We need a recessed folding T-handle latch with a key lock, for the doors of toolboxes, canopies and small trailers. The body builders we supply want one latch for all their doors, about 50,000 a year. It lives outside on a vehicle, so think rain, dust, mud in the keyhole and constant shaking. People work it with one hand, often gloved, so the handle should stay where they leave it, folded or raised, and lift with less than 20 N. Closed, nothing should stand more than 15 mm proud of the door.

The doors are already drilled for four M5 bolts, 98.4 mm across by 84 mm high. There's a flat area of 160 x 160 mm centred on them, and you can choose the opening between them. We have 75 mm of depth behind the door's outer face. The latch holds behind a lip on the frame. The lip's edge runs level, 15 mm above the top pair of bolts, with 30 mm of free space past that edge. Its inner face sits anywhere from 33 to 43 mm behind the door's outer face, depending on the body, and the fitter has to be able to suit that on site. The latch must pull the door in by its last 2 mm against a seal that pushes back with up to 200 N. Locked, it has to stand a hard twist on the handle, say 8 N m. It must not be possible to lock it while it's open, because people then slam the door on it.

Aim for 7 euros in parts and labour. We're a press shop with a small zinc die-casting corner. We don't weld, and paint and plating go out as loose parts, so nothing can be coated after assembly.

The designer's answer:

**What the door asks of the latch**

Two load cases govern. The seal puts 200 N on the latching arm, well off the spindle's axis. A hand puts 8 N m on the locked handle. The frame lip's depth varies by 10 mm, so the arm must adjust along the spindle. The coating rule means that every joint has to be made on finished surfaces.

I measure heights from the flange's front face and plan positions from the spindle's axis. The flange is 2 mm thick on a gasket squeezed to 1 mm, so the door's outer face lies 3 mm below the datum.

**A pocket that hides the handle**

A zinc casting could form the pocket, but zinc costs several times as much per kilo as sheet steel. A drawn pan suits the press shop and the cost aim. It is 2 mm HC220Y, a drawing steel of higher yield, phosphated and powder coated, 20 mm deep overall. Drawing asks for one thickness, sloped walls (8 degrees) and generous radii (3 mm at the floor, 4.5 mm at the lip). The holes are pierced after the draw and sized for the coat.

The recess floor is 84 x 65 mm. The 82 mm crossbar folds into it with about 2 mm free at each end. The flange is 121 x 123 mm and narrows below, where it carries the lock.

**Holding the spindle against a sideways arm**

The tongue may touch the lip as far out as 58 mm, so the seal's moment is 200 N x 58 mm = 11.6 N m. One bearing in the pan would put all of that into 2 mm sheet around a 16 mm hole. I use two bearings instead: a zinc hub in the pan's floor and a hole in a bracket leg at the spindle's tip. They are 48 mm apart, so each carries about 245 N.

The bracket is 3 mm S235. Its upright bends most at the feet: 245 N x 45 mm over 64 mm of width gives about 115 MPa. The feet pry on two 4 mm rivets: 245 N x 46 mm / 7 mm is 1.6 kN, or 800 N and 64 MPa in each. Rivets and a spun lip replace welding and leave the coatings whole.

**One latch for every frame depth**

Tongues with different offsets would cover the 10 mm spread, but fitters would have to stock them. A threaded spindle does it with one tongue between two M10 nuts. Two flats on the thread, 7 mm apart, carry the torque, so the nuts only clamp.

The tongue is 5 mm S235 with a pressed V, 3.8 mm high, that rides up behind the lip as the arm swings in. The crest's end, 58 mm out, passes the lip's edge at 45 mm some 39 degrees before the turn ends, and from there the round crest stays under the lip. The tip curves away to lead in. Bending beside the nut is at most 200 N x 50 mm / 125 mm³ = 80 MPa. Two flat-edged lugs on the tongue meet the bracket's upright, 90 degrees apart, and so set both ends of the turn.

**A handle that stays folded and stays up**

A torsion spring would hold the handle folded but not raised. Here a spring pushes a collar up against the fork. The fork has two flat faces, each about 6 mm from the pivot, and a rounded heel between them. Lifting rolls the heel over the collar, which sinks about 0.9 mm and rises again. The fork's other corner is square and needs about 1.8 mm. The collar lands on a washer after 1.4 mm, so the handle cannot go over backwards.

A wave spring fits the 4.3 mm of height. At 23 N/mm and 7 mm free length it gives 62 N at rest. That acts 2 to 3 mm off the pivot, and the bar is 33 mm away, so the lift should need roughly 10 N with friction.

The same spring pulls the spindle outward until the locking disc bears on the hub, 1 mm clear of the pan's paint. The door's pull reverses this: the spindle's head lands on washer and hub after 0.2 mm.

**Locking the spindle, not the key**

A long cam on the lock could reach the disc directly. The twist puts 8 N m / 18 mm = 440 N on whatever blocks the disc, and on a 44 mm arm that is 19 N m on the lock's plug. I put a slide bar between them. A short cam with an offset pin drives it 10 mm. The bracket takes the side load, and when locked the pin is in line with the slide's travel, so pushing the slide cannot turn the plug.

The slide's nose enters the disc's notch by 8.5 mm. Drawn back, it clears the rim by 1.5 mm. With the latch open the rim blocks the slide, so the lock cannot be thrown.

**Keeping water and mud out**

An O-ring in the hub is squeezed by 15 % on the spindle: 1.28 mm of gland for a 1.5 mm ring. A sponge gasket seals the flange. An EPDM cap covers the keyhole, and its base ring, clamped under the lock's head, seals the lock's hole.

**Making 50,000 a year**

- Pressed: pan, collar, disc, slide, tongue and bracket. The last four are zinc plated. The collar is stainless, because the fork rubs on it.
- Die cast in zinc: handle, hub and lock cam. These need straight pulls. The handle is drilled through both cheeks in one pass, then chromed.
- Spindle: cold headed in C10C with a rolled thread, so its diameters fall toward the tip. Flats and cross hole are machined, then it is chromed.
- Pivot pin: cold headed in stainless, with a hollow tail.
- Rubber: the gasket is cut from sponge sheet on a steel-rule die, and the cap is compression moulded.
- Bought: lock cylinder with keys, nuts, rivets, O-ring, washer and wave spring. A stock cylinder costs less than making our own.

**Putting it together**

1. Pin the handle to the spindle.
2. Spin the hub into the coated pan and stick on the gasket.
3. Lay O-ring, spring, washer and collar on the hub, and pass the spindle through.
4. Fit the disc and its thin nut, which loads the spring.
5. Fit cap, lock, cam and slide.
6. Fit the first adjusting nut, the tongue and the second nut.
7. Place the bracket over slide and spindle tip, and set the rivets with the handle raised.

**Check against the brief**

- Bolts: met, 98.4 x 84 mm with 5.5 mm holes before coating.
- Flat area: met, 121 x 123 mm in 160 x 160; the flange's lowest point is 71.5 mm below the bolts' centre, where 80 is allowed.
- Proud of the door: met, 11 mm at the dust cap.
- Depth behind the door's face: met, 65 mm in 75.
- Lip depth of 33 to 43 mm: met at 43, not shown at 33. The V's crest adjusts from 31.6 to 43.8 mm, and 200 N sinks it by an estimated 1.3 mm, to 32.9 mm at the shallow end. The 0.1 mm left is less than that estimate can vouch for. The nut above the tongue must become a thin one, 5 mm high instead of 8.4, which gains 3.4 mm; then 33 is to be tested.
- Space past the lip's edge: met, the tongue reaches 23 mm in 30.
- Pull-in of 2 mm at 200 N: to be tested. The V gives 3.8 mm, and I estimate 2.5 mm after play and flex.
- Stays folded and raised, lifts under 20 N: to be tested, about 10 N expected.
- 8 N m when locked: to be tested. The handle's stem sees about 75 MPa, the slide about 50 (440 N x 8 mm / 72 mm³).
- No locking while open: met with the handle turned to open. Missed with the door open and the handle turned back to shut: it can still be locked. A sprung feeler must block the slide until the frame pushes it in; how it reaches the frame at every lip depth has to be worked out, and it adds parts and cost.
- One-handed use: missed at the lock, where one hand holds the cap's lid aside and the other works the key. The cap needs a longer, softer strap, found by trial, so that the open lid hangs clear by itself. To be tested at the handle.
- No welding, no coating after assembly: met, the joints are riveted, spun, rolled, glued or screwed.
- Rain, dust and shaking: to be tested.
- 7 euros: not costed. The painted steel pan, stock lock and single tongue serve it, but parts and labour must be added up before release.

Weak spots that remain:

- Closing against the full 200 N takes an estimated 4.4 N m, which is heavy for one hand. This stays open: a wider tongue with flatter flanks on its V must ease it, or the buyer must say that the effort will do.
- The pan's floor beside the rivet heads is estimated at 150 MPa, high for DC01, which may yield at 140. So the pan is drawn from HC220Y, which yields at 220 MPa or more (220 / 150 = 1.5), at a slightly higher price. The rivets pull close to the floor's bend, where my estimate is rough, so the load test must look there.
- The riveted bracket traps the slide.
- The zinc fork will wear on the stainless collar. The buyer has yet to be asked how many lifts it must last, and a test must then show that it still holds the handle.
- The lock is clamped on rubber, so its nut is set with thread lock.
- The slide is 33.5 mm wide and the opening's notch for the lock 30 mm, and the tongue reaches well past the opening's edge, so the latch goes in tilted. That must be tried on a door.

The model that follows doesn't yet have the feeler, the longer strap or the thin nut above the tongue. All three hold up its release.

design.py (build123d, millimetres) builds the pieces and their assembly, and ends with product, the parts list, where each made piece names the folder of its shop programs. Its other words: bodies: what moves as one, the first standing still; joins: how the copies of a body hold; joints: a tree, each at 0 in the pose drawn; after: joints that move first; holds_by: the pair that keeps a setting, or hand, or load; stops: copies that meet at the end of a range; loops: pins that close a linkage; followers: pushed along until they touch; springs: their two ends; order: each copy with the way it comes from, and how far; show: about six seconds of the product at work; stands: false if it is held, hung or bolted down; mounted: what a wall, door or bench holds; set: formed after fitting; along: threaded on before the wire is fixed; beside: lies by the product; in_place: wound, tied or threaded where it sits; limbs: a latch, tab or flap that bends as part of its piece; yearly: how many are made in a year; spec: the ratings, loads, sizes and flows of such a product; turn: leaves its place by turning.

FILE: design.py
"""Recessed folding T-handle latch with key lock, dust cap and two keys."""
import math

from build123d import *


# Levels are measured from the flange's face, plan positions from the spindle's axis.
# Pan
PAN_T = 2  # its floor carries the tongue's load
PAN_DEPTH = 20
FLANGE_W = 121
FLANGE_BACK = 40  # the straight end
FLANGE_APEX = -85  # where the two slanted edges would meet
FLANGE_SLANT = 26.5
FLANGE_R = 15
HOLE_D = 5.5  # passes an M5 bolt when coated
HOLE_PITCH = (98.4, 84)
RECESS_Y = -11.7  # middle of the recess and of the hole pattern
RECESS_FLOOR = (84, 65)
RECESS_CORNER = 6
RECESS_DRAFT = 8
FLOOR_R = 3
LIP_R = 4.5
FLOOR_Z = PAN_T - PAN_DEPTH
RIVET_HEAD = (7, 2.4)
RIVET_D = 4
RIVET_HOLE = 4.2
RIVET_X = 30
RIVET_Y = -37
GASKET_T = 1.5  # free; the door's bolts squeeze it by a third
GASKET_HOLE = 5  # hugs the bolt
GASKET_INSET = 1
GASKET_WINDOW = (98, 79, 11)
GASKET_NOTCH_R = 15

# T-handle, about its pivot
PIVOT_Z = -5.5
FORK_W = 23
FORK_GAP = 11.3
FORK_REACH = 6  # from the pivot to the underside and to the end: the two faces that seat on the collar
HEEL_R = 3.5  # rolls over the collar between them
RAISED = 90
LIFT = (-11, 113)  # pressed in, the bar meets the pan; pushed past upright, the fork's square corner drives the collar onto its stop
CROTCH_Y = -8.5
SHOULDER_Y = -7.5
NECK_Y = -14
NECK_W = 9.8
BAR_L = 82
BAR_Y = -32.8
BAR_MID = 6.8
BAR_END = 4.6
BAR_CROWN = 0.8
HANDLE_EDGE_R = 1.9
BREAK_R = 0.5
HANDLE_DRAFT = 2
HANDLE_PARTING = 1.5
STEM_T = 7.5
STEM_EDGE_R = 1.5  # on its back
STEM_SCOOP = (-6, -11.5, -26, -29)  # its back rises from the fork, runs level and falls to the bar
BAR_CORE = (24, 2.2, 7)  # a slot in its back where the stem joins it
PIN_HEAD = (7, 1.2)
PIN_D = 4.9
PIN_HOLE = 5
PIN_BORE = (3.7, 1.5)  # its tail is hollow, to this depth in the far cheek
PIN_ROLL = 0.6  # thickness of the rolled tail
PIN_PLAY = 0.1  # the roll stops short of the cheek, so that setting doesn't close the fork

# Spindle
HEAD_D = 14
HEAD_FLATS = 11
HEAD_TOP = 0.5
HEAD_ROLL_R = 6  # the top rolls over to front and back
HEAD_LAND = 6
FLATS_END = -13.1  # the head's flats run on past the sweep of the fork
JOURNAL_D = 11.9  # runs greased in the hub
THREAD_D = 10  # M10 x 1.5, 6e before plating
THREAD_PITCH = 1.5
THREAD_FLATS = 7  # key the disc and the tongue, which their nuts clamp
THREAD_END = -64
TIP_D = 6.75  # runs greased in the bracket's leg
TIP_Z = -68
PUNCH_PLAY = 0.2  # of a punched hole on the flats that drive it
NUT_AF, NUT_H, THIN_NUT_H = 16, 8.4, 5  # ISO 4032 and ISO 4035 M10

# Collar
COLLAR_D = 27
COLLAR_H = 4.6
COLLAR_T = 1
COLLAR_R = 1.2
COLLAR_BORE = HEAD_D + 0.3  # slides on the spindle's head
COLLAR_Z = PIVOT_Z - FORK_REACH
COLLAR_TRAVEL = 1.4  # down to the seal washer: the fork's heel takes 0.9, and its square corner would need 1.8

# Hub, seal and spring under the collar
WASHER = (18, 12, 1)  # DIN 988 shim: shuts the gland and bears the spindle's head
WASHER_Z = COLLAR_Z - COLLAR_T - COLLAR_TRAVEL
END_PLAY = 0.25  # 0.2 when plated; the door's pull takes it up
HEAD_BOTTOM = WASHER_Z + END_PLAY
HUB_TOP = WASHER_Z - WASHER[2]
HUB_END = -PAN_DEPTH - 1  # its thrust face keeps the disc off the pan's coat
HUB_BORE = 12.1
HUB_BOSS = 17.6  # centres the spring
HUB_FLANGE_T = 1.2
HUB_RIM = (COLLAR_D - 2 * COLLAR_T - 0.3, 0.8)  # diameter and wall: guides the collar's skirt
HUB_D = 16
HUB_HOLE = HUB_D + 0.3  # in the pan, before coating
HUB_FACE = 14.4
HUB_LIP = (18.2, 0.8)  # spun over behind the pan, tight on its coat
O_RING = (11.5, 1.5)  # free
GLAND = (14.5, 2)  # squeezes the O-ring by 15 % on the plated journal
SPRING_D = (22.5, 18.5)
SPRING_FREE = 7  # it presses with 62 N at rest and 94 N on the collar's stop, 0.5 short of solid
SPRING_Z = FLOOR_Z + HUB_FLANGE_T
SPRING_FITTED = COLLAR_Z - COLLAR_T - SPRING_Z

# Lock: M16 x 1 barrel with 13.5 across flats, a stock cam lock whose nut takes a socket beside the recess
LOCK_Y = -62
LOCK_D = 16
LOCK_FLATS = 13.5
LOCK_PLAY = 0.3
LOCK_L = 14
LOCK_HEAD = (20, 5)
LOCK_NUT = (19, 3)
LOCK_TURN = 90
PLUG_D = 11
TAIL_D = 8
TAIL_FLATS = 6
TAIL_L = 5.5
CAM_NUT = (10, 2)
CAM_T = 2.5
CAM_HUB_R = 7.5
CAM_THROW = 10  # the pin clears a socket on the cam's nut; also the stroke of the slide bar
CAM_PIN = (4, 8)

# Dust cap
CAP_D = 27.5
CAP_H = 8
CAP_OPEN = 120
CAP_WALL = 1.5
CAP_SEAM = (3, 3.8)  # top of the base, foot of the lid
CAP_GRIP = 1  # the lid's bore is this much under the lock's head
CAP_PLAY = 0.2  # round the lock's head in the base
CAP_EDGE_R = 0.6
TAB_D = 9.4
STRAP_W = 5.5
STRAP_Y = -15  # middle of the loop
LOCK_Z = 0.8 * CAP_WALL  # the lock's head squeezes the cap's base ring by a fifth
CAM_Z = LOCK_Z - LOCK_L - 0.2

# Bracket, locking disc, slide bar and tongue
PLATE_T = 3
BEND_R = 3
UPRIGHT_Y = -23  # its inner face, which stops the tongue's two lugs
UPRIGHT_W = 48
FOOT_W = 76
FOOT_END = -44
LEG_Z = THREAD_END - 1
LEG_END_R = 10
TIP_HOLE = 7  # the spindle's second bearing, which takes the tongue's moment
DISC_R = 22
DISC_T = 4
NOTCH_W = 14
SLIDE_W = 12
SLIDE_PLAY = 0.4
SLIDE_DROP = 0.3  # its play under the pan, and again over the keeper tab
SLIDE_CLEAR = 1.5  # of the disc, when drawn back
SLIDE_NOSE = -DISC_R - SLIDE_CLEAR + CAM_THROW
SLIDE_SLOT = CAM_PIN[0] + 0.3
SLIDE_EYE = 13.5
CHANNEL_W = SLIDE_W + SLIDE_PLAY
KEEPER_W = CHANNEL_W - 2 * PLATE_T
KEEPER_Z = -PAN_DEPTH - PLATE_T - 2 * SLIDE_DROP
RELIEF_Z = KEEPER_Z - BEND_R - 2 * PLATE_T  # where the slits beside the keeper tab end
SLIT_R = 1.4
WAIST = [(UPRIGHT_W / 2, -58, 5), (FOOT_W / 2, -35, 5)]  # corners of the upright: x, z, radius
LEG = [(UPRIGHT_W / 2, -16, 5), (0, 16, LEG_END_R)]  # corners of the return leg: x, y, radius
TONGUE_T = 5
TONGUE_W = 30
TONGUE_REACH = 68
TONGUE_Z = -44.5  # the middle of its 12 mm of adjustment
TONGUE_R = 8
LUG_EDGE = -UPRIGHT_Y - 0.1  # of each of its two stop lugs, from the axis
LUG_FROM = 4  # where that edge begins
LUG_BLEND = 10  # into the blade
VEE_H = 3.8
VEE_R = 20  # of its crest
VEE_FROM = (26, 38)  # the V rises between these
CREST_END = 58  # from here the tip curves away, to lead in behind the frame
DROOP_R = 18  # of that curve
TURN = 90

# Keys and ring
KEY_T = 1.8
KEY_BOW = 18.5
KEY_HOLE = (4.5, 4)  # diameter, and distance from the bow's middle
KEY_NECK = (6.5, 19)
KEY_BLADE = (5, 16)
RING_D = 18
RING_WIRE = 0.9
KEYS_PLACE = Location((-73.6, -62.6, 5.4), (0, 0, -14)) * Rot(7.3, -16.4, 0)
KEY_STACK = [(1.2, 0, 0), (0, 0, KEY_T)]
RING_PLACE = Location((-1.5, -4.1, 0.4), (0, 0, -19)) * Rot(0, 42, 0)

FACE = -TIP_Z  # the flange's face above the ground
UP, DOWN = (Align.CENTER, Align.CENTER, Align.MIN), (Align.CENTER, Align.CENTER, Align.MAX)
RIVETS = [(-RIVET_X, RIVET_Y), (RIVET_X, RIVET_Y)]
HOLES = [(i * HOLE_PITCH[0] / 2, RECESS_Y + j * HOLE_PITCH[1] / 2) for i in (-1, 1) for j in (-1, 1)]


def both_sides(corners):
    """The whole outline from its right half, as corners (x, y, radius)."""
    return corners + [(-x, y, r) for x, y, r in reversed(corners) if x]


def outline(corners):
    """A face from corners (x, y, radius)."""
    with BuildSketch(mode=Mode.PRIVATE) as sketch:
        Polygon(*[c[:2] for c in corners], align=None)
        for x, y, r in corners:
            if r:
                fillet(sketch.vertices().sort_by_distance((x, y, 0))[0], r)
    face = sketch.face()
    return face if face.normal_at().Z > 0 else -face


def double_d(d, flats):
    """A circle with two flats that face x."""
    with BuildSketch(mode=Mode.PRIVATE) as sketch:
        Circle(d / 2)
        Rectangle(flats, d, mode=Mode.INTERSECT)
    return sketch.face()


def flange_corners(grow=0):
    side = FLANGE_W / 2 + grow
    apex = FLANGE_APEX - grow / math.cos(math.radians(FLANGE_SLANT))
    r = FLANGE_R + grow
    return both_sides([(0, apex, r), (side, apex + side * math.tan(math.radians(FLANGE_SLANT)), r), (side, FLANGE_BACK + grow, r)])


def pan_form(skin):
    """All that lies above the pan's face (skin 0) or above its back (skin PAN_T)."""
    grow = skin * math.tan(math.radians(45 - RECESS_DRAFT / 2))
    with BuildPart() as form:
        with BuildSketch(Plane.XY.offset(FLOOR_Z - skin)):
            with Locations((0, RECESS_Y)):
                RectangleRounded(RECESS_FLOOR[0] + 2 * grow, RECESS_FLOOR[1] + 2 * grow, RECESS_CORNER + grow)
        extrude(amount=-FLOOR_Z, taper=-RECESS_DRAFT)
        with Locations((0, RECESS_Y, -skin)):
            Box(1.6 * FLANGE_W, 1.6 * FLANGE_W, 20 + skin, align=UP)
        fillet(form.faces().filter_by(Plane.XY).sort_by(Axis.Z)[1].inner_wires()[0].edges(), LIP_R - skin)
        fillet(form.edges().group_by(Axis.Z)[0], FLOOR_R + skin)
    return form.part


def make_pan():
    back, front = pan_form(PAN_T), pan_form(0)
    with BuildPart() as pan:
        add(back)
        add(front, mode=Mode.SUBTRACT)
        with BuildSketch():
            add(outline(flange_corners()))
            with Locations(*HOLES):
                Circle(HOLE_D / 2, mode=Mode.SUBTRACT)
            with Locations(*RIVETS):
                Circle(RIVET_HOLE / 2, mode=Mode.SUBTRACT)
            Circle(HUB_HOLE / 2, mode=Mode.SUBTRACT)
            with Locations((0, LOCK_Y)):
                add(double_d(LOCK_D + LOCK_PLAY, LOCK_FLATS + LOCK_PLAY), mode=Mode.SUBTRACT)
        extrude(amount=2 * PAN_DEPTH, both=True, mode=Mode.INTERSECT)
    return pan.part


def gasket_window():
    w, h, r = GASKET_WINDOW
    near, notch = RECESS_Y - h / 2, GASKET_NOTCH_R
    return both_sides([(notch, LOCK_Y - notch, notch - 1), (notch, near, 3), (w / 2, near, r), (w / 2, near + h, r)])


def make_gasket():
    with BuildPart() as gasket:
        with BuildSketch():
            add(outline(flange_corners(-GASKET_INSET)))
            add(outline(gasket_window()), mode=Mode.SUBTRACT)
            with Locations(*HOLES):
                Circle(GASKET_HOLE / 2, mode=Mode.SUBTRACT)
        extrude(amount=GASKET_T)
    return gasket.part


def handle_casting():
    top, fork, neck, end = -PIVOT_Z, FORK_W / 2, NECK_W / 2, BAR_L / 2
    plan = outline(both_sides([
        (0, BAR_Y - BAR_MID / 2 - 0.3, 500), (end, BAR_Y - BAR_END / 2, 0), (end, BAR_Y + BAR_END / 2, 0),
        (neck, BAR_Y + BAR_MID / 2, 5), (neck, NECK_Y, 7), (fork, SHOULDER_Y, 0), (fork, FORK_REACH, 0),
        (FORK_GAP / 2, FORK_REACH, 0), (FORK_GAP / 2, CROTCH_Y, 1.8)]))
    crown_r = end**2 / (2 * BAR_CROWN)
    with BuildPart() as handle:
        with BuildSketch(Plane.XY.offset(HANDLE_PARTING)) as parting:
            add(plan)
        extrude(amount=top - HANDLE_PARTING + 1, taper=HANDLE_DRAFT)
        extrude(parting.sketch, amount=-FORK_REACH - HANDLE_PARTING, taper=HANDLE_DRAFT)
        with Locations((0, 0, top - crown_r)):  # the face falls a little toward the bar's ends
            Cylinder(crown_r, 2 * BAR_L, rotation=(90, 0, 0), mode=Mode.INTERSECT)
        face, back = (handle.faces().sort_by(Axis.Z)[i] for i in (-1, 0))
        grip = [e for e in face.edges() + back.edges() if e.center().Y < CROTCH_Y - 1 and abs(e.center().X) < end - 1]
        fillet(grip, HANDLE_EDGE_R)  # stem and crossbar, where the fingers lie
        fillet(handle.faces().sort_by(Axis.Z)[0].edges().group_by(Axis.Y)[-1], HEEL_R)
        with BuildSketch(Plane.YZ):  # the stem is thinner than fork and bar
            below, stem = -FORK_REACH - BREAK_R, top - STEM_T
            add(outline(list(zip(STEM_SCOOP, (below, stem, stem, below), (0, 3, 3, 0)))))
        extrude(amount=end, both=True, mode=Mode.SUBTRACT)
        fillet([e for e in handle.edges() if abs(e.center().Z - stem) < 0.01 and e.bounding_box().size.Y > 1], STEM_EDGE_R)
        fillet([e for e in handle.edges() if e.center().Y > CROTCH_Y - 1 and e.bounding_box().min.Z > top - 0.2], BREAK_R)
        fillet([e for e in handle.edges() if abs(e.center().X) > end - 1 and abs(e.center().Z - HANDLE_PARTING) > 0.1], BREAK_R)
        with BuildSketch(Plane.XY.offset(-FORK_REACH)):
            with Locations((0, BAR_Y + 0.5)):
                SlotOverall(*BAR_CORE[:2])
        extrude(amount=BAR_CORE[2], taper=2.5, mode=Mode.SUBTRACT)
        fillet(handle.faces(Select.LAST).filter_by(Plane.XY).sort_by(Axis.Z)[-1].edges(), BREAK_R)
    return handle.part


def make_handle():
    casting = handle_casting()
    with BuildPart() as handle:
        add(casting)
        Cylinder(PIN_HOLE / 2, 2 * FORK_W, rotation=(0, 90, 0), mode=Mode.SUBTRACT)
    return handle.part


def dome(d, height):
    with BuildPart(mode=Mode.PRIVATE) as head:
        with BuildSketch(Plane.XZ):
            with BuildLine():
                Polyline((0, height), (0, 0), (d / 2, 0))
                TangentArc((0, height), (d / 2, 0), tangent=(1, 0))
            make_face()
        revolve(axis=Axis.Z)
    return head.part


def rivet(d, grip, head):
    """As set, with a head at each end."""
    end = dome(*head)
    with BuildPart() as part:
        Cylinder(d / 2, grip, align=DOWN)
        with Locations(Location(), Location((0, 0, -grip), (180, 0, 0))):
            add(end)
    return part.part


def make_pivot_pin():
    head = dome(*PIN_HEAD)
    with BuildPart() as pin:
        add(head)
        Cylinder(PIN_D / 2, FORK_W + PIN_PLAY, align=DOWN)
        with Locations((0, 0, -FORK_W - PIN_PLAY)):  # semi-tubular: the hollow tail is rolled over
            Cylinder(PIN_HEAD[0] / 2, PIN_ROLL, align=DOWN)
            Cylinder(PIN_BORE[0] / 2, 2 * PIN_BORE[1], mode=Mode.SUBTRACT)
        fillet(pin.edges().group_by(Axis.Z)[0], BREAK_R)
    return pin.part


def spindle_profile(shank=THREAD_D):
    """Radius and level, from the tip up. The journal's cone leads it into the O-ring."""
    tip, r, journal, head = TIP_D / 2, shank / 2, JOURNAL_D / 2, HEAD_D / 2
    return [(0, TIP_Z), (tip - 0.4, TIP_Z), (tip, TIP_Z + 0.4), (tip, THREAD_END), (THREAD_D / 2 - 1, THREAD_END), (r, THREAD_END + r + 1 - THREAD_D / 2),
            (r, HUB_END), (journal - 0.35, HUB_END), (journal, HUB_END + 0.8), (journal, HEAD_BOTTOM), (head, HEAD_BOTTOM), (head, HEAD_TOP), (0, HEAD_TOP)]


def make_spindle():
    with BuildPart() as spindle:
        with BuildSketch(Plane.XZ):
            Polygon(*spindle_profile(), align=None)
        revolve(axis=Axis.Z)
        with BuildSketch(Plane.YZ):
            with Locations((0, HEAD_TOP)):
                RectangleRounded(HEAD_LAND + 2 * HEAD_ROLL_R, 2 * FACE, HEAD_ROLL_R, align=(Align.CENTER, Align.MAX))
            with Locations((0, PIVOT_Z)):
                Circle(PIN_HOLE / 2, mode=Mode.SUBTRACT)
        extrude(amount=HEAD_D, both=True, mode=Mode.INTERSECT)
        for flats, level, align in ((HEAD_FLATS, FLATS_END, UP), (THREAD_FLATS, HUB_END, DOWN)):
            with Locations((0, 0, level)):
                with GridLocations(flats + HEAD_D, 0, 2, 1):
                    Box(HEAD_D, HEAD_D, FACE, align=align, mode=Mode.SUBTRACT)
    return spindle.part


def collar_form(skin, height=COLLAR_H):
    """All that lies inside the collar's face (skin 0) or inside its hollow (skin COLLAR_T)."""
    with BuildPart() as form:
        with Locations((0, 0, -skin)):
            Cylinder(COLLAR_D / 2 - skin, height - skin, align=DOWN)
        fillet(form.edges().sort_by(Axis.Z)[-1], COLLAR_R + COLLAR_T - skin)
    return form.part


def make_collar():
    outside, inside = collar_form(0), collar_form(COLLAR_T)
    with BuildPart() as collar:
        add(outside)
        add(inside, mode=Mode.SUBTRACT)
        Hole(COLLAR_BORE / 2)
    return collar.part


def hub_with(lip):
    """Bearing, gland, spring seat and rim; lip is the corners (r, z, radius) of the tail that holds it in the pan."""
    bore, gland, boss, rim, floor = HUB_BORE / 2, GLAND[0] / 2, HUB_BOSS / 2, HUB_RIM[0] / 2, HUB_TOP - GLAND[1]
    section = outline([(HUB_FACE / 2, HUB_END, 0), (bore, HUB_END, 0), (bore, floor, 0.2), (gland, floor, 0.4), (gland, HUB_TOP, 0), (boss, HUB_TOP, 0.4), (boss, SPRING_Z, 0.4),
                       (rim - HUB_RIM[1], SPRING_Z, 0.3), (rim - HUB_RIM[1], HUB_TOP, 0), (rim, HUB_TOP, 0.4), (rim, FLOOR_Z, 0), (HUB_D / 2, FLOOR_Z, 0.3), *lip])
    with BuildPart() as hub:
        with BuildSketch(Plane.XZ):
            add(section)
        revolve(axis=Axis.Z)
    return hub.part


def make_hub():
    r, level = HUB_LIP[0] / 2, -PAN_DEPTH - HUB_LIP[1]
    return hub_with([(HUB_D / 2, -PAN_DEPTH, 0), (r, -PAN_DEPTH, 0), (r, level, 0.3), (HUB_FACE / 2, level, 0)])


def washer(outside, bore, height):
    with BuildPart() as ring:
        Cylinder(outside / 2, height, align=UP)
        Hole(bore / 2)
    return ring.part


def make_disc():
    with BuildPart() as disc:
        with BuildSketch() as flat:
            Circle(DISC_R)
            with Locations((0, SLIDE_NOSE + SLIDE_CLEAR)):
                Rectangle(NOTCH_W, DISC_R, align=(Align.CENTER, Align.MAX), mode=Mode.SUBTRACT)
            fillet(flat.vertices().filter_by(lambda v: v.Y < -1), DISC_T / 2)
            add(double_d(THREAD_D + PUNCH_PLAY, THREAD_FLATS + PUNCH_PLAY), mode=Mode.SUBTRACT)
        extrude(amount=DISC_T)
    return disc.part


def slide_corners():
    """About the middle of the cross slot, which takes a lock of either hand."""
    eye, side, nose = SLIDE_EYE / 2, CAM_THROW + SLIDE_EYE / 2, SLIDE_NOSE - LOCK_Y - CAM_THROW
    return both_sides([(side, -eye, eye - 0.5), (side, eye, 4), (SLIDE_W / 2, eye, 2), (SLIDE_W / 2, nose, 2)])


def make_slide_bar():
    with BuildPart() as slide:
        with BuildSketch():
            add(outline(slide_corners()))
            SlotCenterToCenter(2 * CAM_THROW, SLIDE_SLOT, mode=Mode.SUBTRACT)
        extrude(amount=PLATE_T)
    return slide.part


def tongue_corners(reach=TONGUE_REACH):
    """The blade, and two lugs with flat edges: the left one meets the bracket when open, the rear one when latched."""
    side, lug, r = TONGUE_W / 2, LUG_EDGE, TONGUE_R
    return [(side, reach, r), (-side, reach, r), (-side, lug + LUG_BLEND, r), (-lug, lug, r / 2), (-lug, LUG_FROM, r),
            (LUG_FROM, -lug, r), (lug, -lug, r / 2), (side, LUG_BLEND, r)]


def tongue_form(skin):
    """All that lies under the tongue's working face (skin 0) or under its back (skin TONGUE_T), with the V that rides up on the door frame."""
    side = TONGUE_W / 2
    slant = 2 * math.atan((side - math.sqrt(side**2 + VEE_H**2 - 2 * VEE_R * VEE_H)) / (2 * VEE_R - VEE_H))  # of a flank from the edge to the round crest
    with BuildPart() as form:
        with BuildSketch(Plane.XZ.offset(-VEE_FROM[0])):
            add(outline(both_sides([(side + 5, -skin - 5 * math.tan(slant), 0), (0, side * math.tan(slant) - skin, VEE_R)])))
        extrude(amount=VEE_FROM[0] - CREST_END)
        split(bisect_by=Plane((0, VEE_FROM[0], -skin - 0.5), z_dir=(0, -VEE_H, VEE_FROM[1] - VEE_FROM[0])), keep=Keep.BOTTOM)
        with Locations((0, CREST_END, -skin)):
            Box(TONGUE_REACH, 2 * CREST_END, DROOP_R - skin, align=(Align.CENTER, Align.MAX, Align.MAX))
        revolve(form.faces().sort_by(Axis.Y)[-1], Axis((0, CREST_END, -DROOP_R), (-1, 0, 0)), 90)
    return form.part

def make_tongue():
    face, back = tongue_form(0), tongue_form(TONGUE_T)
    with BuildPart() as tongue:
        add(face)
        add(back, mode=Mode.SUBTRACT)
        with BuildSketch():
            add(outline(tongue_corners()))
            add(double_d(THREAD_D + PUNCH_PLAY, THREAD_FLATS + PUNCH_PLAY), mode=Mode.SUBTRACT)
        extrude(amount=DROOP_R, both=True, mode=Mode.INTERSECT)
    return tongue.part


def foot_corners(root):
    """Keeper tab and foot in plan, slit apart as far as root."""
    return [(KEEPER_W / 2, FOOT_END, SLIT_R), (KEEPER_W / 2, root, 0), (CHANNEL_W / 2, root, 0), (CHANNEL_W / 2, FOOT_END, SLIT_R), (FOOT_W / 2, FOOT_END, 4)]

def bracket_section(level):
    """A foot at that level, the upright and the return leg, seen along x."""
    t, r, outer = PLATE_T, BEND_R, UPRIGHT_Y - PLATE_T
    return outline([(FOOT_END, level, 0), (FOOT_END, level - t, 0), (outer, level - t, r), (outer, LEG_Z - t, r + t), (2 * LEG_END_R, LEG_Z - t, 0),
                    (2 * LEG_END_R, LEG_Z, 0), (UPRIGHT_Y, LEG_Z, r), (UPRIGHT_Y, level, r + t)])


def make_bracket():
    with BuildPart() as bracket:
        with BuildSketch(Plane.YZ):
            add(bracket_section(-PAN_DEPTH))
        extrude(amount=FOOT_W / 2, both=True)
        with BuildSketch(Plane.XZ):  # the upright narrows toward the leg; the channel between the feet guides the slide bar
            add(outline(both_sides([(UPRIGHT_W / 2, TIP_Z, 0)] + WAIST + [(FOOT_W / 2, 0, 0), (CHANNEL_W / 2, 0, 0), (CHANNEL_W / 2, RELIEF_Z, SLIT_R), (KEEPER_W / 2, RELIEF_Z, SLIT_R), (KEEPER_W / 2, RELIEF_Z + PLATE_T, 0)])))
        extrude(amount=FOOT_W, both=True, mode=Mode.INTERSECT)
        with BuildSketch(Plane.YZ):  # the keeper tab, bent lower than the feet, holds the bar against the pan
            add(bracket_section(KEEPER_Z))
        extrude(amount=KEEPER_W / 2, both=True)
        with BuildSketch(Plane.XY.offset(TIP_Z)):
            add(outline(both_sides(foot_corners(UPRIGHT_Y - PLATE_T - BEND_R) + [(FOOT_W / 2, UPRIGHT_Y, 0), (UPRIGHT_W / 2, UPRIGHT_Y, 0)] + LEG)))
            Circle(TIP_HOLE / 2, mode=Mode.SUBTRACT)
            with Locations(*RIVETS):
                Circle(RIVET_HOLE / 2, mode=Mode.SUBTRACT)
        extrude(amount=FACE, mode=Mode.INTERSECT)
    return bracket.part


def make_lock_cam():
    with BuildPart() as cam:
        with BuildSketch() as plate:
            Circle(CAM_HUB_R)
            with Locations((0, CAM_THROW / 2)):
                SlotCenterToCenter(CAM_THROW, 2 * CAM_PIN[0], rotation=90)
            fillet(plate.vertices().filter_by(lambda v: 1 < v.Y < CAM_HUB_R), 2)
            add(double_d(TAIL_D + 0.1, TAIL_FLATS + 0.1), mode=Mode.SUBTRACT)
        extrude(amount=-CAM_T)
        with BuildSketch(Plane.XY.offset(-CAM_T - CAM_PIN[1])):
            with Locations((0, CAM_THROW)):
                Circle(CAM_PIN[0] / 2)
        extrude(amount=CAM_PIN[1], taper=-1)
        fillet(cam.edges(Select.LAST).filter_by(GeomType.CIRCLE).filter_by(lambda e: e.is_closed), BREAK_R)
    return cam.part


def make_dust_cap():
    r, loop = CAP_D / 2, CAP_H / 2
    with BuildPart() as cap:
        with BuildSketch(Plane.XY.offset(CAP_H)) as lid:  # lid, lift tab and the strap's root
            Circle(r)
            with Locations((0, STRAP_Y - loop)):
                Rectangle(STRAP_W, r, align=(Align.CENTER, Align.MIN))
            fillet(lid.vertices().filter_by(lambda v: STRAP_Y < v.Y < -1), 2.5)
            with Locations((0, r)):
                Circle(TAB_D / 2)
        extrude(amount=-CAP_H)
        with BuildSketch(Plane.YZ):  # the strap loops down to the base; the tab overhangs
            with Locations((STRAP_Y - loop, 0)):
                SlotOverall(2 * CAP_D, CAP_H, align=Align.MIN)
            with Locations((STRAP_Y - loop + CAP_WALL, CAP_WALL)):
                SlotOverall(2 * CAP_D, CAP_H - 2 * CAP_WALL, align=Align.MIN, mode=Mode.SUBTRACT)
            Rectangle(CAP_D, CAP_WALL, align=Align.MIN, mode=Mode.SUBTRACT)
        extrude(amount=CAP_D, both=True, mode=Mode.INTERSECT)
        with BuildSketch(Plane.XZ):  # base ring with its rim, and the skirt that grips the lock's head
            bore, head = LOCK_D / 2, LOCK_HEAD[0] / 2
            Polygon((bore, 0), (r, 0), (r, CAP_SEAM[0]), (head + CAP_PLAY, CAP_SEAM[0]), (head + CAP_PLAY, CAP_WALL), (bore, CAP_WALL), align=None)
            with Locations((head - CAP_GRIP / 2, CAP_SEAM[1])):
                Rectangle(r - head + CAP_GRIP / 2, CAP_H - CAP_WALL - CAP_SEAM[1], align=Align.MIN)
        revolve(axis=Axis.Z)
        Cylinder(bore, CAP_WALL, align=UP, mode=Mode.SUBTRACT)
        fillet(cap.faces().sort_by(Axis.Z)[-1].edges().filter_by(lambda e: e.center().Y > -r + 2), CAP_EDGE_R)
    return cap.part


# Bought parts
def hex_nut(across, height, bore):
    with BuildPart() as nut:
        with BuildSketch(Plane.XZ) as blank:
            with Locations((bore / 2, 0)):
                Rectangle(0.58 * across - bore / 2, height, align=Align.MIN)
            chamfer(blank.vertices().group_by(Axis.X)[-1], min(0.07 * across, height / 4))
        revolve(axis=Axis.Z)
        with BuildSketch():
            RegularPolygon(across / 2, 6, major_radius=False)
        extrude(amount=height, mode=Mode.INTERSECT)
    return nut.part


def ring(bore, wire):
    with BuildPart() as torus:
        Torus((bore + wire) / 2, wire / 2)
    return torus.part


def make_lock_barrel():
    with BuildPart() as barrel:
        with BuildSketch():
            add(double_d(LOCK_D, LOCK_FLATS))
        extrude(amount=-LOCK_L)
        Cylinder(LOCK_HEAD[0] / 2, LOCK_HEAD[1], align=UP)
        chamfer(barrel.edges().sort_by(Axis.Z)[-1], 0.8)
        Hole(PLUG_D / 2 + 0.05)
    return barrel.part


def make_lock_plug():
    with BuildPart() as plug:
        with BuildSketch(Plane.XY.offset(CAM_Z - LOCK_Z)):
            add(double_d(TAIL_D, TAIL_FLATS))
        extrude(amount=-TAIL_L)
        with Locations((0, 0, LOCK_HEAD[1])):
            Cylinder(PLUG_D / 2, LOCK_HEAD[1] + LOCK_Z - CAM_Z, align=DOWN)
            Box(KEY_T + 0.2, KEY_BLADE[0] + 0.3, KEY_BLADE[1] + 0.5, align=DOWN, mode=Mode.SUBTRACT)  # keyway
    return plug.part


def make_key():
    (neck, shoulder), (blade, length) = KEY_NECK, KEY_BLADE
    with BuildPart() as key:
        with BuildSketch() as flat:
            Circle(KEY_BOW / 2)
            Rectangle(neck, shoulder, align=(Align.CENTER, Align.MAX))
            fillet(flat.vertices().filter_by(lambda v: -KEY_BOW / 2 < v.Y < -1), 1.5)
            add(outline(both_sides([(0.6, -shoulder - length, 0.5), (blade / 2, 2 - shoulder - length, 1), (blade / 2, -shoulder, 0)])))
            with Locations(*[(-blade / 2 - lift, -shoulder - 2.5 * (k + 1)) for k, lift in enumerate((0.6, 0.1, 0.9, 0.3, 0.6))]):
                RegularPolygon(1.5, 4, mode=Mode.SUBTRACT)  # cuts for five wafers
            with Locations((0, KEY_HOLE[1])):
                Circle(KEY_HOLE[0] / 2, mode=Mode.SUBTRACT)
        extrude(amount=KEY_T / 2, both=True)
        with BuildSketch(Plane.XY.offset(KEY_T / 2), Plane.XY.offset(-KEY_T / 2)):  # a coined panel inside the bow's rim
            Circle(KEY_BOW / 2 - 1.2)
            with Locations((0, -KEY_BOW * 0.3)):
                Rectangle(KEY_BOW, KEY_BOW, align=(Align.CENTER, Align.MAX), mode=Mode.SUBTRACT)
        extrude(amount=0.2, both=True, mode=Mode.SUBTRACT)
        with Locations((0.8, -shoulder + 6, KEY_T / 2)):  # the ward's groove
            Box(1.2, 2 * length, 1.2, align=(Align.CENTER, Align.MAX, Align.CENTER), mode=Mode.SUBTRACT)
    return key.part


def at(level, x=0, y=0, turn=(0, 0, 0)):
    return Location((x, y, FACE + level), turn)


if __name__ == "__main__":
    nut, solid_rivet, key = hex_nut(NUT_AF, NUT_H, THREAD_D), rivet(RIVET_D, PAN_T + PLATE_T, RIVET_HEAD), make_key()
    assembly = Compound(children=[
        at(0) * make_pan(),  # Pan-1
        at(-PAN_T - GASKET_T) * make_gasket(),  # Gasket-1
        at(PIVOT_Z) * make_handle(),  # T-handle-1
        at(0) * make_spindle(),  # Spindle-1
        at(PIVOT_Z, FORK_W / 2, turn=(0, 90, 0)) * make_pivot_pin(),  # Pivot pin-1
        at(COLLAR_Z) * make_collar(),  # Collar-1
        at(SPRING_Z) * washer(*SPRING_D, SPRING_FITTED),  # Handle spring-1
        at(HUB_TOP) * washer(*WASHER),  # Seal washer-1
        at(0) * make_hub(),  # Hub-1
        at(HUB_TOP - GLAND[1] + O_RING[1] / 2) * ring(*O_RING),  # Spindle seal-1
        at(HUB_END - DISC_T) * make_disc(),  # Locking disc-1
        at(HUB_END - DISC_T - THIN_NUT_H) * hex_nut(NUT_AF, THIN_NUT_H, THREAD_D),  # Disc nut, thread lock-1
        at(TONGUE_Z) * make_tongue(),  # Tongue-1
        *[at(level) * nut for level in (TONGUE_Z, TONGUE_Z - TONGUE_T - NUT_H)],  # Adjusting nut, thread lock
        at(0) * make_bracket(),  # Bracket-1
        *[at(FLOOR_Z, x, y) * solid_rivet for x, y in RIVETS],  # Rivet
        at(KEEPER_Z + SLIDE_DROP, y=LOCK_Y + CAM_THROW) * make_slide_bar(),  # Slide bar-1
        at(0, y=LOCK_Y) * make_dust_cap(),  # Dust cap-1
        at(LOCK_Z, y=LOCK_Y) * make_lock_barrel(),  # Lock barrel-1
        at(LOCK_Z, y=LOCK_Y) * make_lock_plug(),  # Lock plug-1
        at(-PAN_T - LOCK_NUT[1], y=LOCK_Y) * hex_nut(*LOCK_NUT, LOCK_D),  # Lock nut, thread lock-1
        at(CAM_Z, y=LOCK_Y) * make_lock_cam(),  # Lock cam-1
        at(CAM_Z - CAM_T - CAM_NUT[1], y=LOCK_Y) * hex_nut(*CAM_NUT, TAIL_D),  # Cam nut, thread lock-1
        *[KEYS_PLACE * Pos(place) * key for place in KEY_STACK],  # Key
        KEYS_PLACE * RING_PLACE * ring(RING_D - 2 * RING_WIRE, RING_WIRE),  # Key ring-1
    ])


def thread(male, d, pitch, start, end):
    return [{"male": male, "d": d, "pitch": pitch, "from": [0, 0, start], "to": [0, 0, end]}]


def put(copy, way, travel=70):
    return {"put": [copy], "from": way, "travel": travel}


LOCK = "wafer lock cylinder 16 x 14, quarter turn, M8 tail"
ABOVE, BELOW = [0, 0, 1], [0, 0, -1]
product = {
    "name": "Recessed folding T-handle toolbox latch with key lock",
    "yearly": 50000,
    "pieces": {
        "Pan": {"folder": "pan", "material": "steel HC220Y", "finish": "#1c1d22 paint"},
        "Gasket": {"folder": "gasket", "material": "foam", "finish": "black rubber"},  # closed-cell EPDM sponge, self-adhesive
        "T-handle": {"folder": "handle", "material": "zinc", "finish": "chrome"},  # die-casting alloy 5
        "Spindle": {"folder": "spindle", "material": "cold-heading steel C10C", "finish": "chrome", "threads": thread(True, THREAD_D, THREAD_PITCH, THREAD_END, HUB_END - THREAD_PITCH)},
        "Collar": {"folder": "collar", "material": "stainless steel 304", "finish": "polished stainless steel"},
        "Pivot pin": {"folder": "pivot_pin", "material": "stainless steel 304", "finish": "polished stainless steel", "set": True},
        "Hub": {"folder": "hub", "material": "zinc", "finish": "zinc", "set": True},  # die-casting alloy 3
        "Locking disc": {"folder": "disc", "material": "structural steel S355", "finish": "zinc steel"},
        "Tongue": {"folder": "tongue", "material": "mild steel S235", "finish": "zinc steel"},
        "Bracket": {"folder": "bracket", "material": "mild steel S235", "finish": "zinc steel"},
        "Slide bar": {"folder": "slide_bar", "material": "mild steel S235", "finish": "zinc steel"},
        "Lock cam": {"folder": "lock_cam", "material": "zinc", "finish": "zinc"},
        "Dust cap": {"folder": "dust_cap", "material": "rubber EPDM", "finish": "#2b2e36 rubber"},
        "Handle spring": {"bought": f"multi-turn wave spring {SPRING_D[0]} x {SPRING_D[1]}, stainless, free length {SPRING_FREE}, 23 N/mm", "material": "stainless spring steel 301", "finish": "stainless steel", "grams": 2.4},
        "Seal washer": {"bought": "shim ring 12 x 18 x 1, stainless, DIN 988", "material": "stainless steel 304", "finish": "stainless steel", "grams": 1.1},
        "Spindle seal": {"bought": "ORING 11.5x1.5", "material": "rubber CR"},
        "Disc nut, thread lock": {"bought": "ISO4035 M10"},  # clamps the disc to the journal's shoulder, at 10 N m
        "Adjusting nut, thread lock": {"bought": "ISO4032 M10"},  # the fitter jams them on the tongue at the frame's depth, and adds the thread lock then
        "Rivet": {"bought": "RIVET 4x5", "material": "cold-heading steel C10C", "finish": "chrome"},
        "Lock barrel": {"bought": LOCK, "material": "zinc die-cast", "finish": "chrome", "grams": 15, "threads": thread(True, LOCK_D, 1, 0, -LOCK_L)},
        "Lock plug": {"bought": LOCK, "material": "zinc die-cast", "finish": "chrome", "grams": 12, "threads": thread(True, TAIL_D, 0.75, CAM_Z - LOCK_Z, CAM_Z - LOCK_Z - TAIL_L)},
        "Lock nut, thread lock": {"bought": "barrel nut of the lock cylinder, M16x1, 19 across flats, 3 high", "material": "zinc steel", "finish": "zinc steel", "grams": 2.6, "threads": thread(False, LOCK_D, 1, 0, LOCK_NUT[1])},
        "Cam nut, thread lock": {"bought": "tail nut of the lock cylinder, M8x0.75, 10 across flats, 2 high", "material": "zinc steel", "finish": "zinc steel", "grams": 0.6, "threads": thread(False, TAIL_D, 0.75, 0, CAM_NUT[1])},
        "Key": {"bought": "key of the lock cylinder, five cuts", "material": "brass, nickel-plated", "finish": "nickel", "grams": 5},
        "Key ring": {"bought": "wire key ring 18 x 0.9", "material": "spring steel, nickel plated", "finish": "nickel", "grams": 0.3},
    },
    "bodies": {
        "frame": ["Pan-1"],
        "spindle": ["Spindle-1", "Locking disc-1", "Disc nut, thread lock-1", "Tongue-1", "Adjusting nut, thread lock-1", "Adjusting nut, thread lock-2"],
        "handle": ["T-handle-1", "Pivot pin-1"],
        "collar": ["Collar-1"],
        "plug": ["Lock plug-1", "Lock cam-1", "Cam nut, thread lock-1"],
        "slide": ["Slide bar-1"],
    },
    "joins": [["Gasket-1", "Pan-1", "glue"], ["Hub-1", "Pan-1", "stake"], ["Pivot pin-1", "T-handle-1", "stake"], ["Key ring-1", "Key-1", "linked"], ["Key ring-1", "Key-2", "linked"]],
    "joints": [
        # The spindle also sinks by its end play when the door pulls on the tongue
        {"name": "turn", "type": "hinge", "on": "frame", "moves": "spindle", "at": [0, 0, FACE + FLOOR_Z], "axis": ABOVE, "range": [0, TURN], "after": {"key": LOCK_TURN, "lift": RAISED}, "holds_by": ["Locking disc-1", "Hub-1"]},
        {"name": "lift", "type": "hinge", "on": "spindle", "moves": "handle", "at": [0, 0, FACE + PIVOT_Z], "axis": [-1, 0, 0], "range": list(LIFT), "holds_by": ["Collar-1", "T-handle-1"]},
        {"name": "sink", "type": "slide", "on": "spindle", "moves": "collar", "at": [0, 0, FACE + COLLAR_Z], "axis": ABOVE, "range": [-COLLAR_TRAVEL, 0]},
        {"name": "key", "type": "hinge", "on": "frame", "moves": "plug", "at": [0, LOCK_Y, FACE], "axis": BELOW, "range": [0, LOCK_TURN], "after": {"cap": CAP_OPEN}, "holds_by": ["Lock plug-1", "Lock barrel-1"]},
        {"name": "bolt", "type": "slide", "on": "frame", "moves": "slide", "at": [0, RIVET_Y, FACE + KEEPER_Z + PLATE_T / 2], "axis": [0, -1, 0], "range": [0, CAM_THROW]},
    ],
    "stops": [{"joint": "turn", "at": end, "between": ["Tongue-1", "Bracket-1"]} for end in (0, TURN)]
             + [{"joint": "lift", "at": end, "between": ["T-handle-1", stop]} for end, stop in zip(LIFT, ("Pan-1", "Collar-1"))]
             + [{"joint": "sink", "at": -COLLAR_TRAVEL, "between": ["Collar-1", "Seal washer-1"]}],
    "loops": [{"between": ["slide", "plug"], "type": "slot", "at": [0, LOCK_Y + CAM_THROW, FACE + KEEPER_Z + PLATE_T / 2], "axis": ABOVE, "along": [1, 0, 0]}],
    "followers": [{"joint": "sink", "between": ["Collar-1", "T-handle-1"], "toward": 1}],
    "springs": [{"copy": "Handle spring-1", "from": ["frame", [0, 0, FACE + SPRING_Z]], "to": ["collar", [0, 0, FACE + SPRING_Z + SPRING_FITTED]]}],
    # The strap bends all along its loop, and the lid is held shut by its grip on the lock's head
    "limbs": [{"name": "cap", "of": "Dust cap-1", "box": [[-CAP_D, STRAP_Y, sum(CAP_SEAM) / 2], [CAP_D, CAP_D, CAP_H + 1]], "at": [0, LOCK_Y + STRAP_Y, FACE + CAP_H / 2], "axis": [1, 0, 0], "range": [0, CAP_OPEN]}],
    "order": [
        {"group": "handle set", "steps": [{"put": ["Spindle-1"]}, put("T-handle-1", ABOVE), put("Pivot pin-1", [1, 0, 0])]},
        {"put": ["Pan-1"]}, put("Hub-1", ABOVE), put("Gasket-1", BELOW),
        *[put(copy, ABOVE) for copy in ("Spindle seal-1", "Handle spring-1", "Seal washer-1", "Collar-1", "@handle set")],
        put("Locking disc-1", BELOW), put("Disc nut, thread lock-1", BELOW),
        put("Dust cap-1", ABOVE), {"put": ["Lock barrel-1", "Lock plug-1"], "from": ABOVE, "travel": 40},
        *[put(copy, BELOW) for copy in ("Lock nut, thread lock-1", "Lock cam-1", "Cam nut, thread lock-1", "Slide bar-1", "Adjusting nut, thread lock-1", "Tongue-1", "Adjusting nut, thread lock-2", "Bracket-1")],
        {"put": ["Rivet-1", "Rivet-2"], "from": ABOVE, "travel": 30},
        put("Key-1", ABOVE, 20), put("Key-2", ABOVE, 20), {"put": ["Key ring-1"], "in_place": "threaded"},
    ],
    "show": [{"move": {"cap": CAP_OPEN}, "seconds": 0.7}, {"move": {"key": LOCK_TURN}, "seconds": 0.7}, {"move": {"lift": RAISED}, "seconds": 0.9}, {"move": {"turn": TURN}, "seconds": 1.1},
             {"move": {"turn": 0}, "seconds": 1}, {"move": {"lift": 0}, "seconds": 0.7}, {"move": {"key": 0}, "seconds": 0.5}, {"move": {"cap": 0}, "seconds": 0.5}],
    "spec": {
        "use": "vehicle, outdoor",
        "mates": [["Pan-1", f"holes {HOLE_PITCH[0]}"]],
        "work": [{"drive": "key", "by": "finger", "out": "bolt", "travel": CAM_THROW, "newtons": 5}],
        "loads": [{"on": "Tongue-1", "newtons": 200, "way": BELOW, "at": [0, CREST_END, FACE + TONGUE_Z + VEE_H]},  # the door's seal
                  {"joint": "turn", "newton_metres": 8}],  # a hand on the locked handle
    },
    "stands": False,
    "mounted": ["Pan-1"],  # by the fitter's four M5 bolts
    "beside": ["Key-1", "Key-2", "Key ring-1"],
}
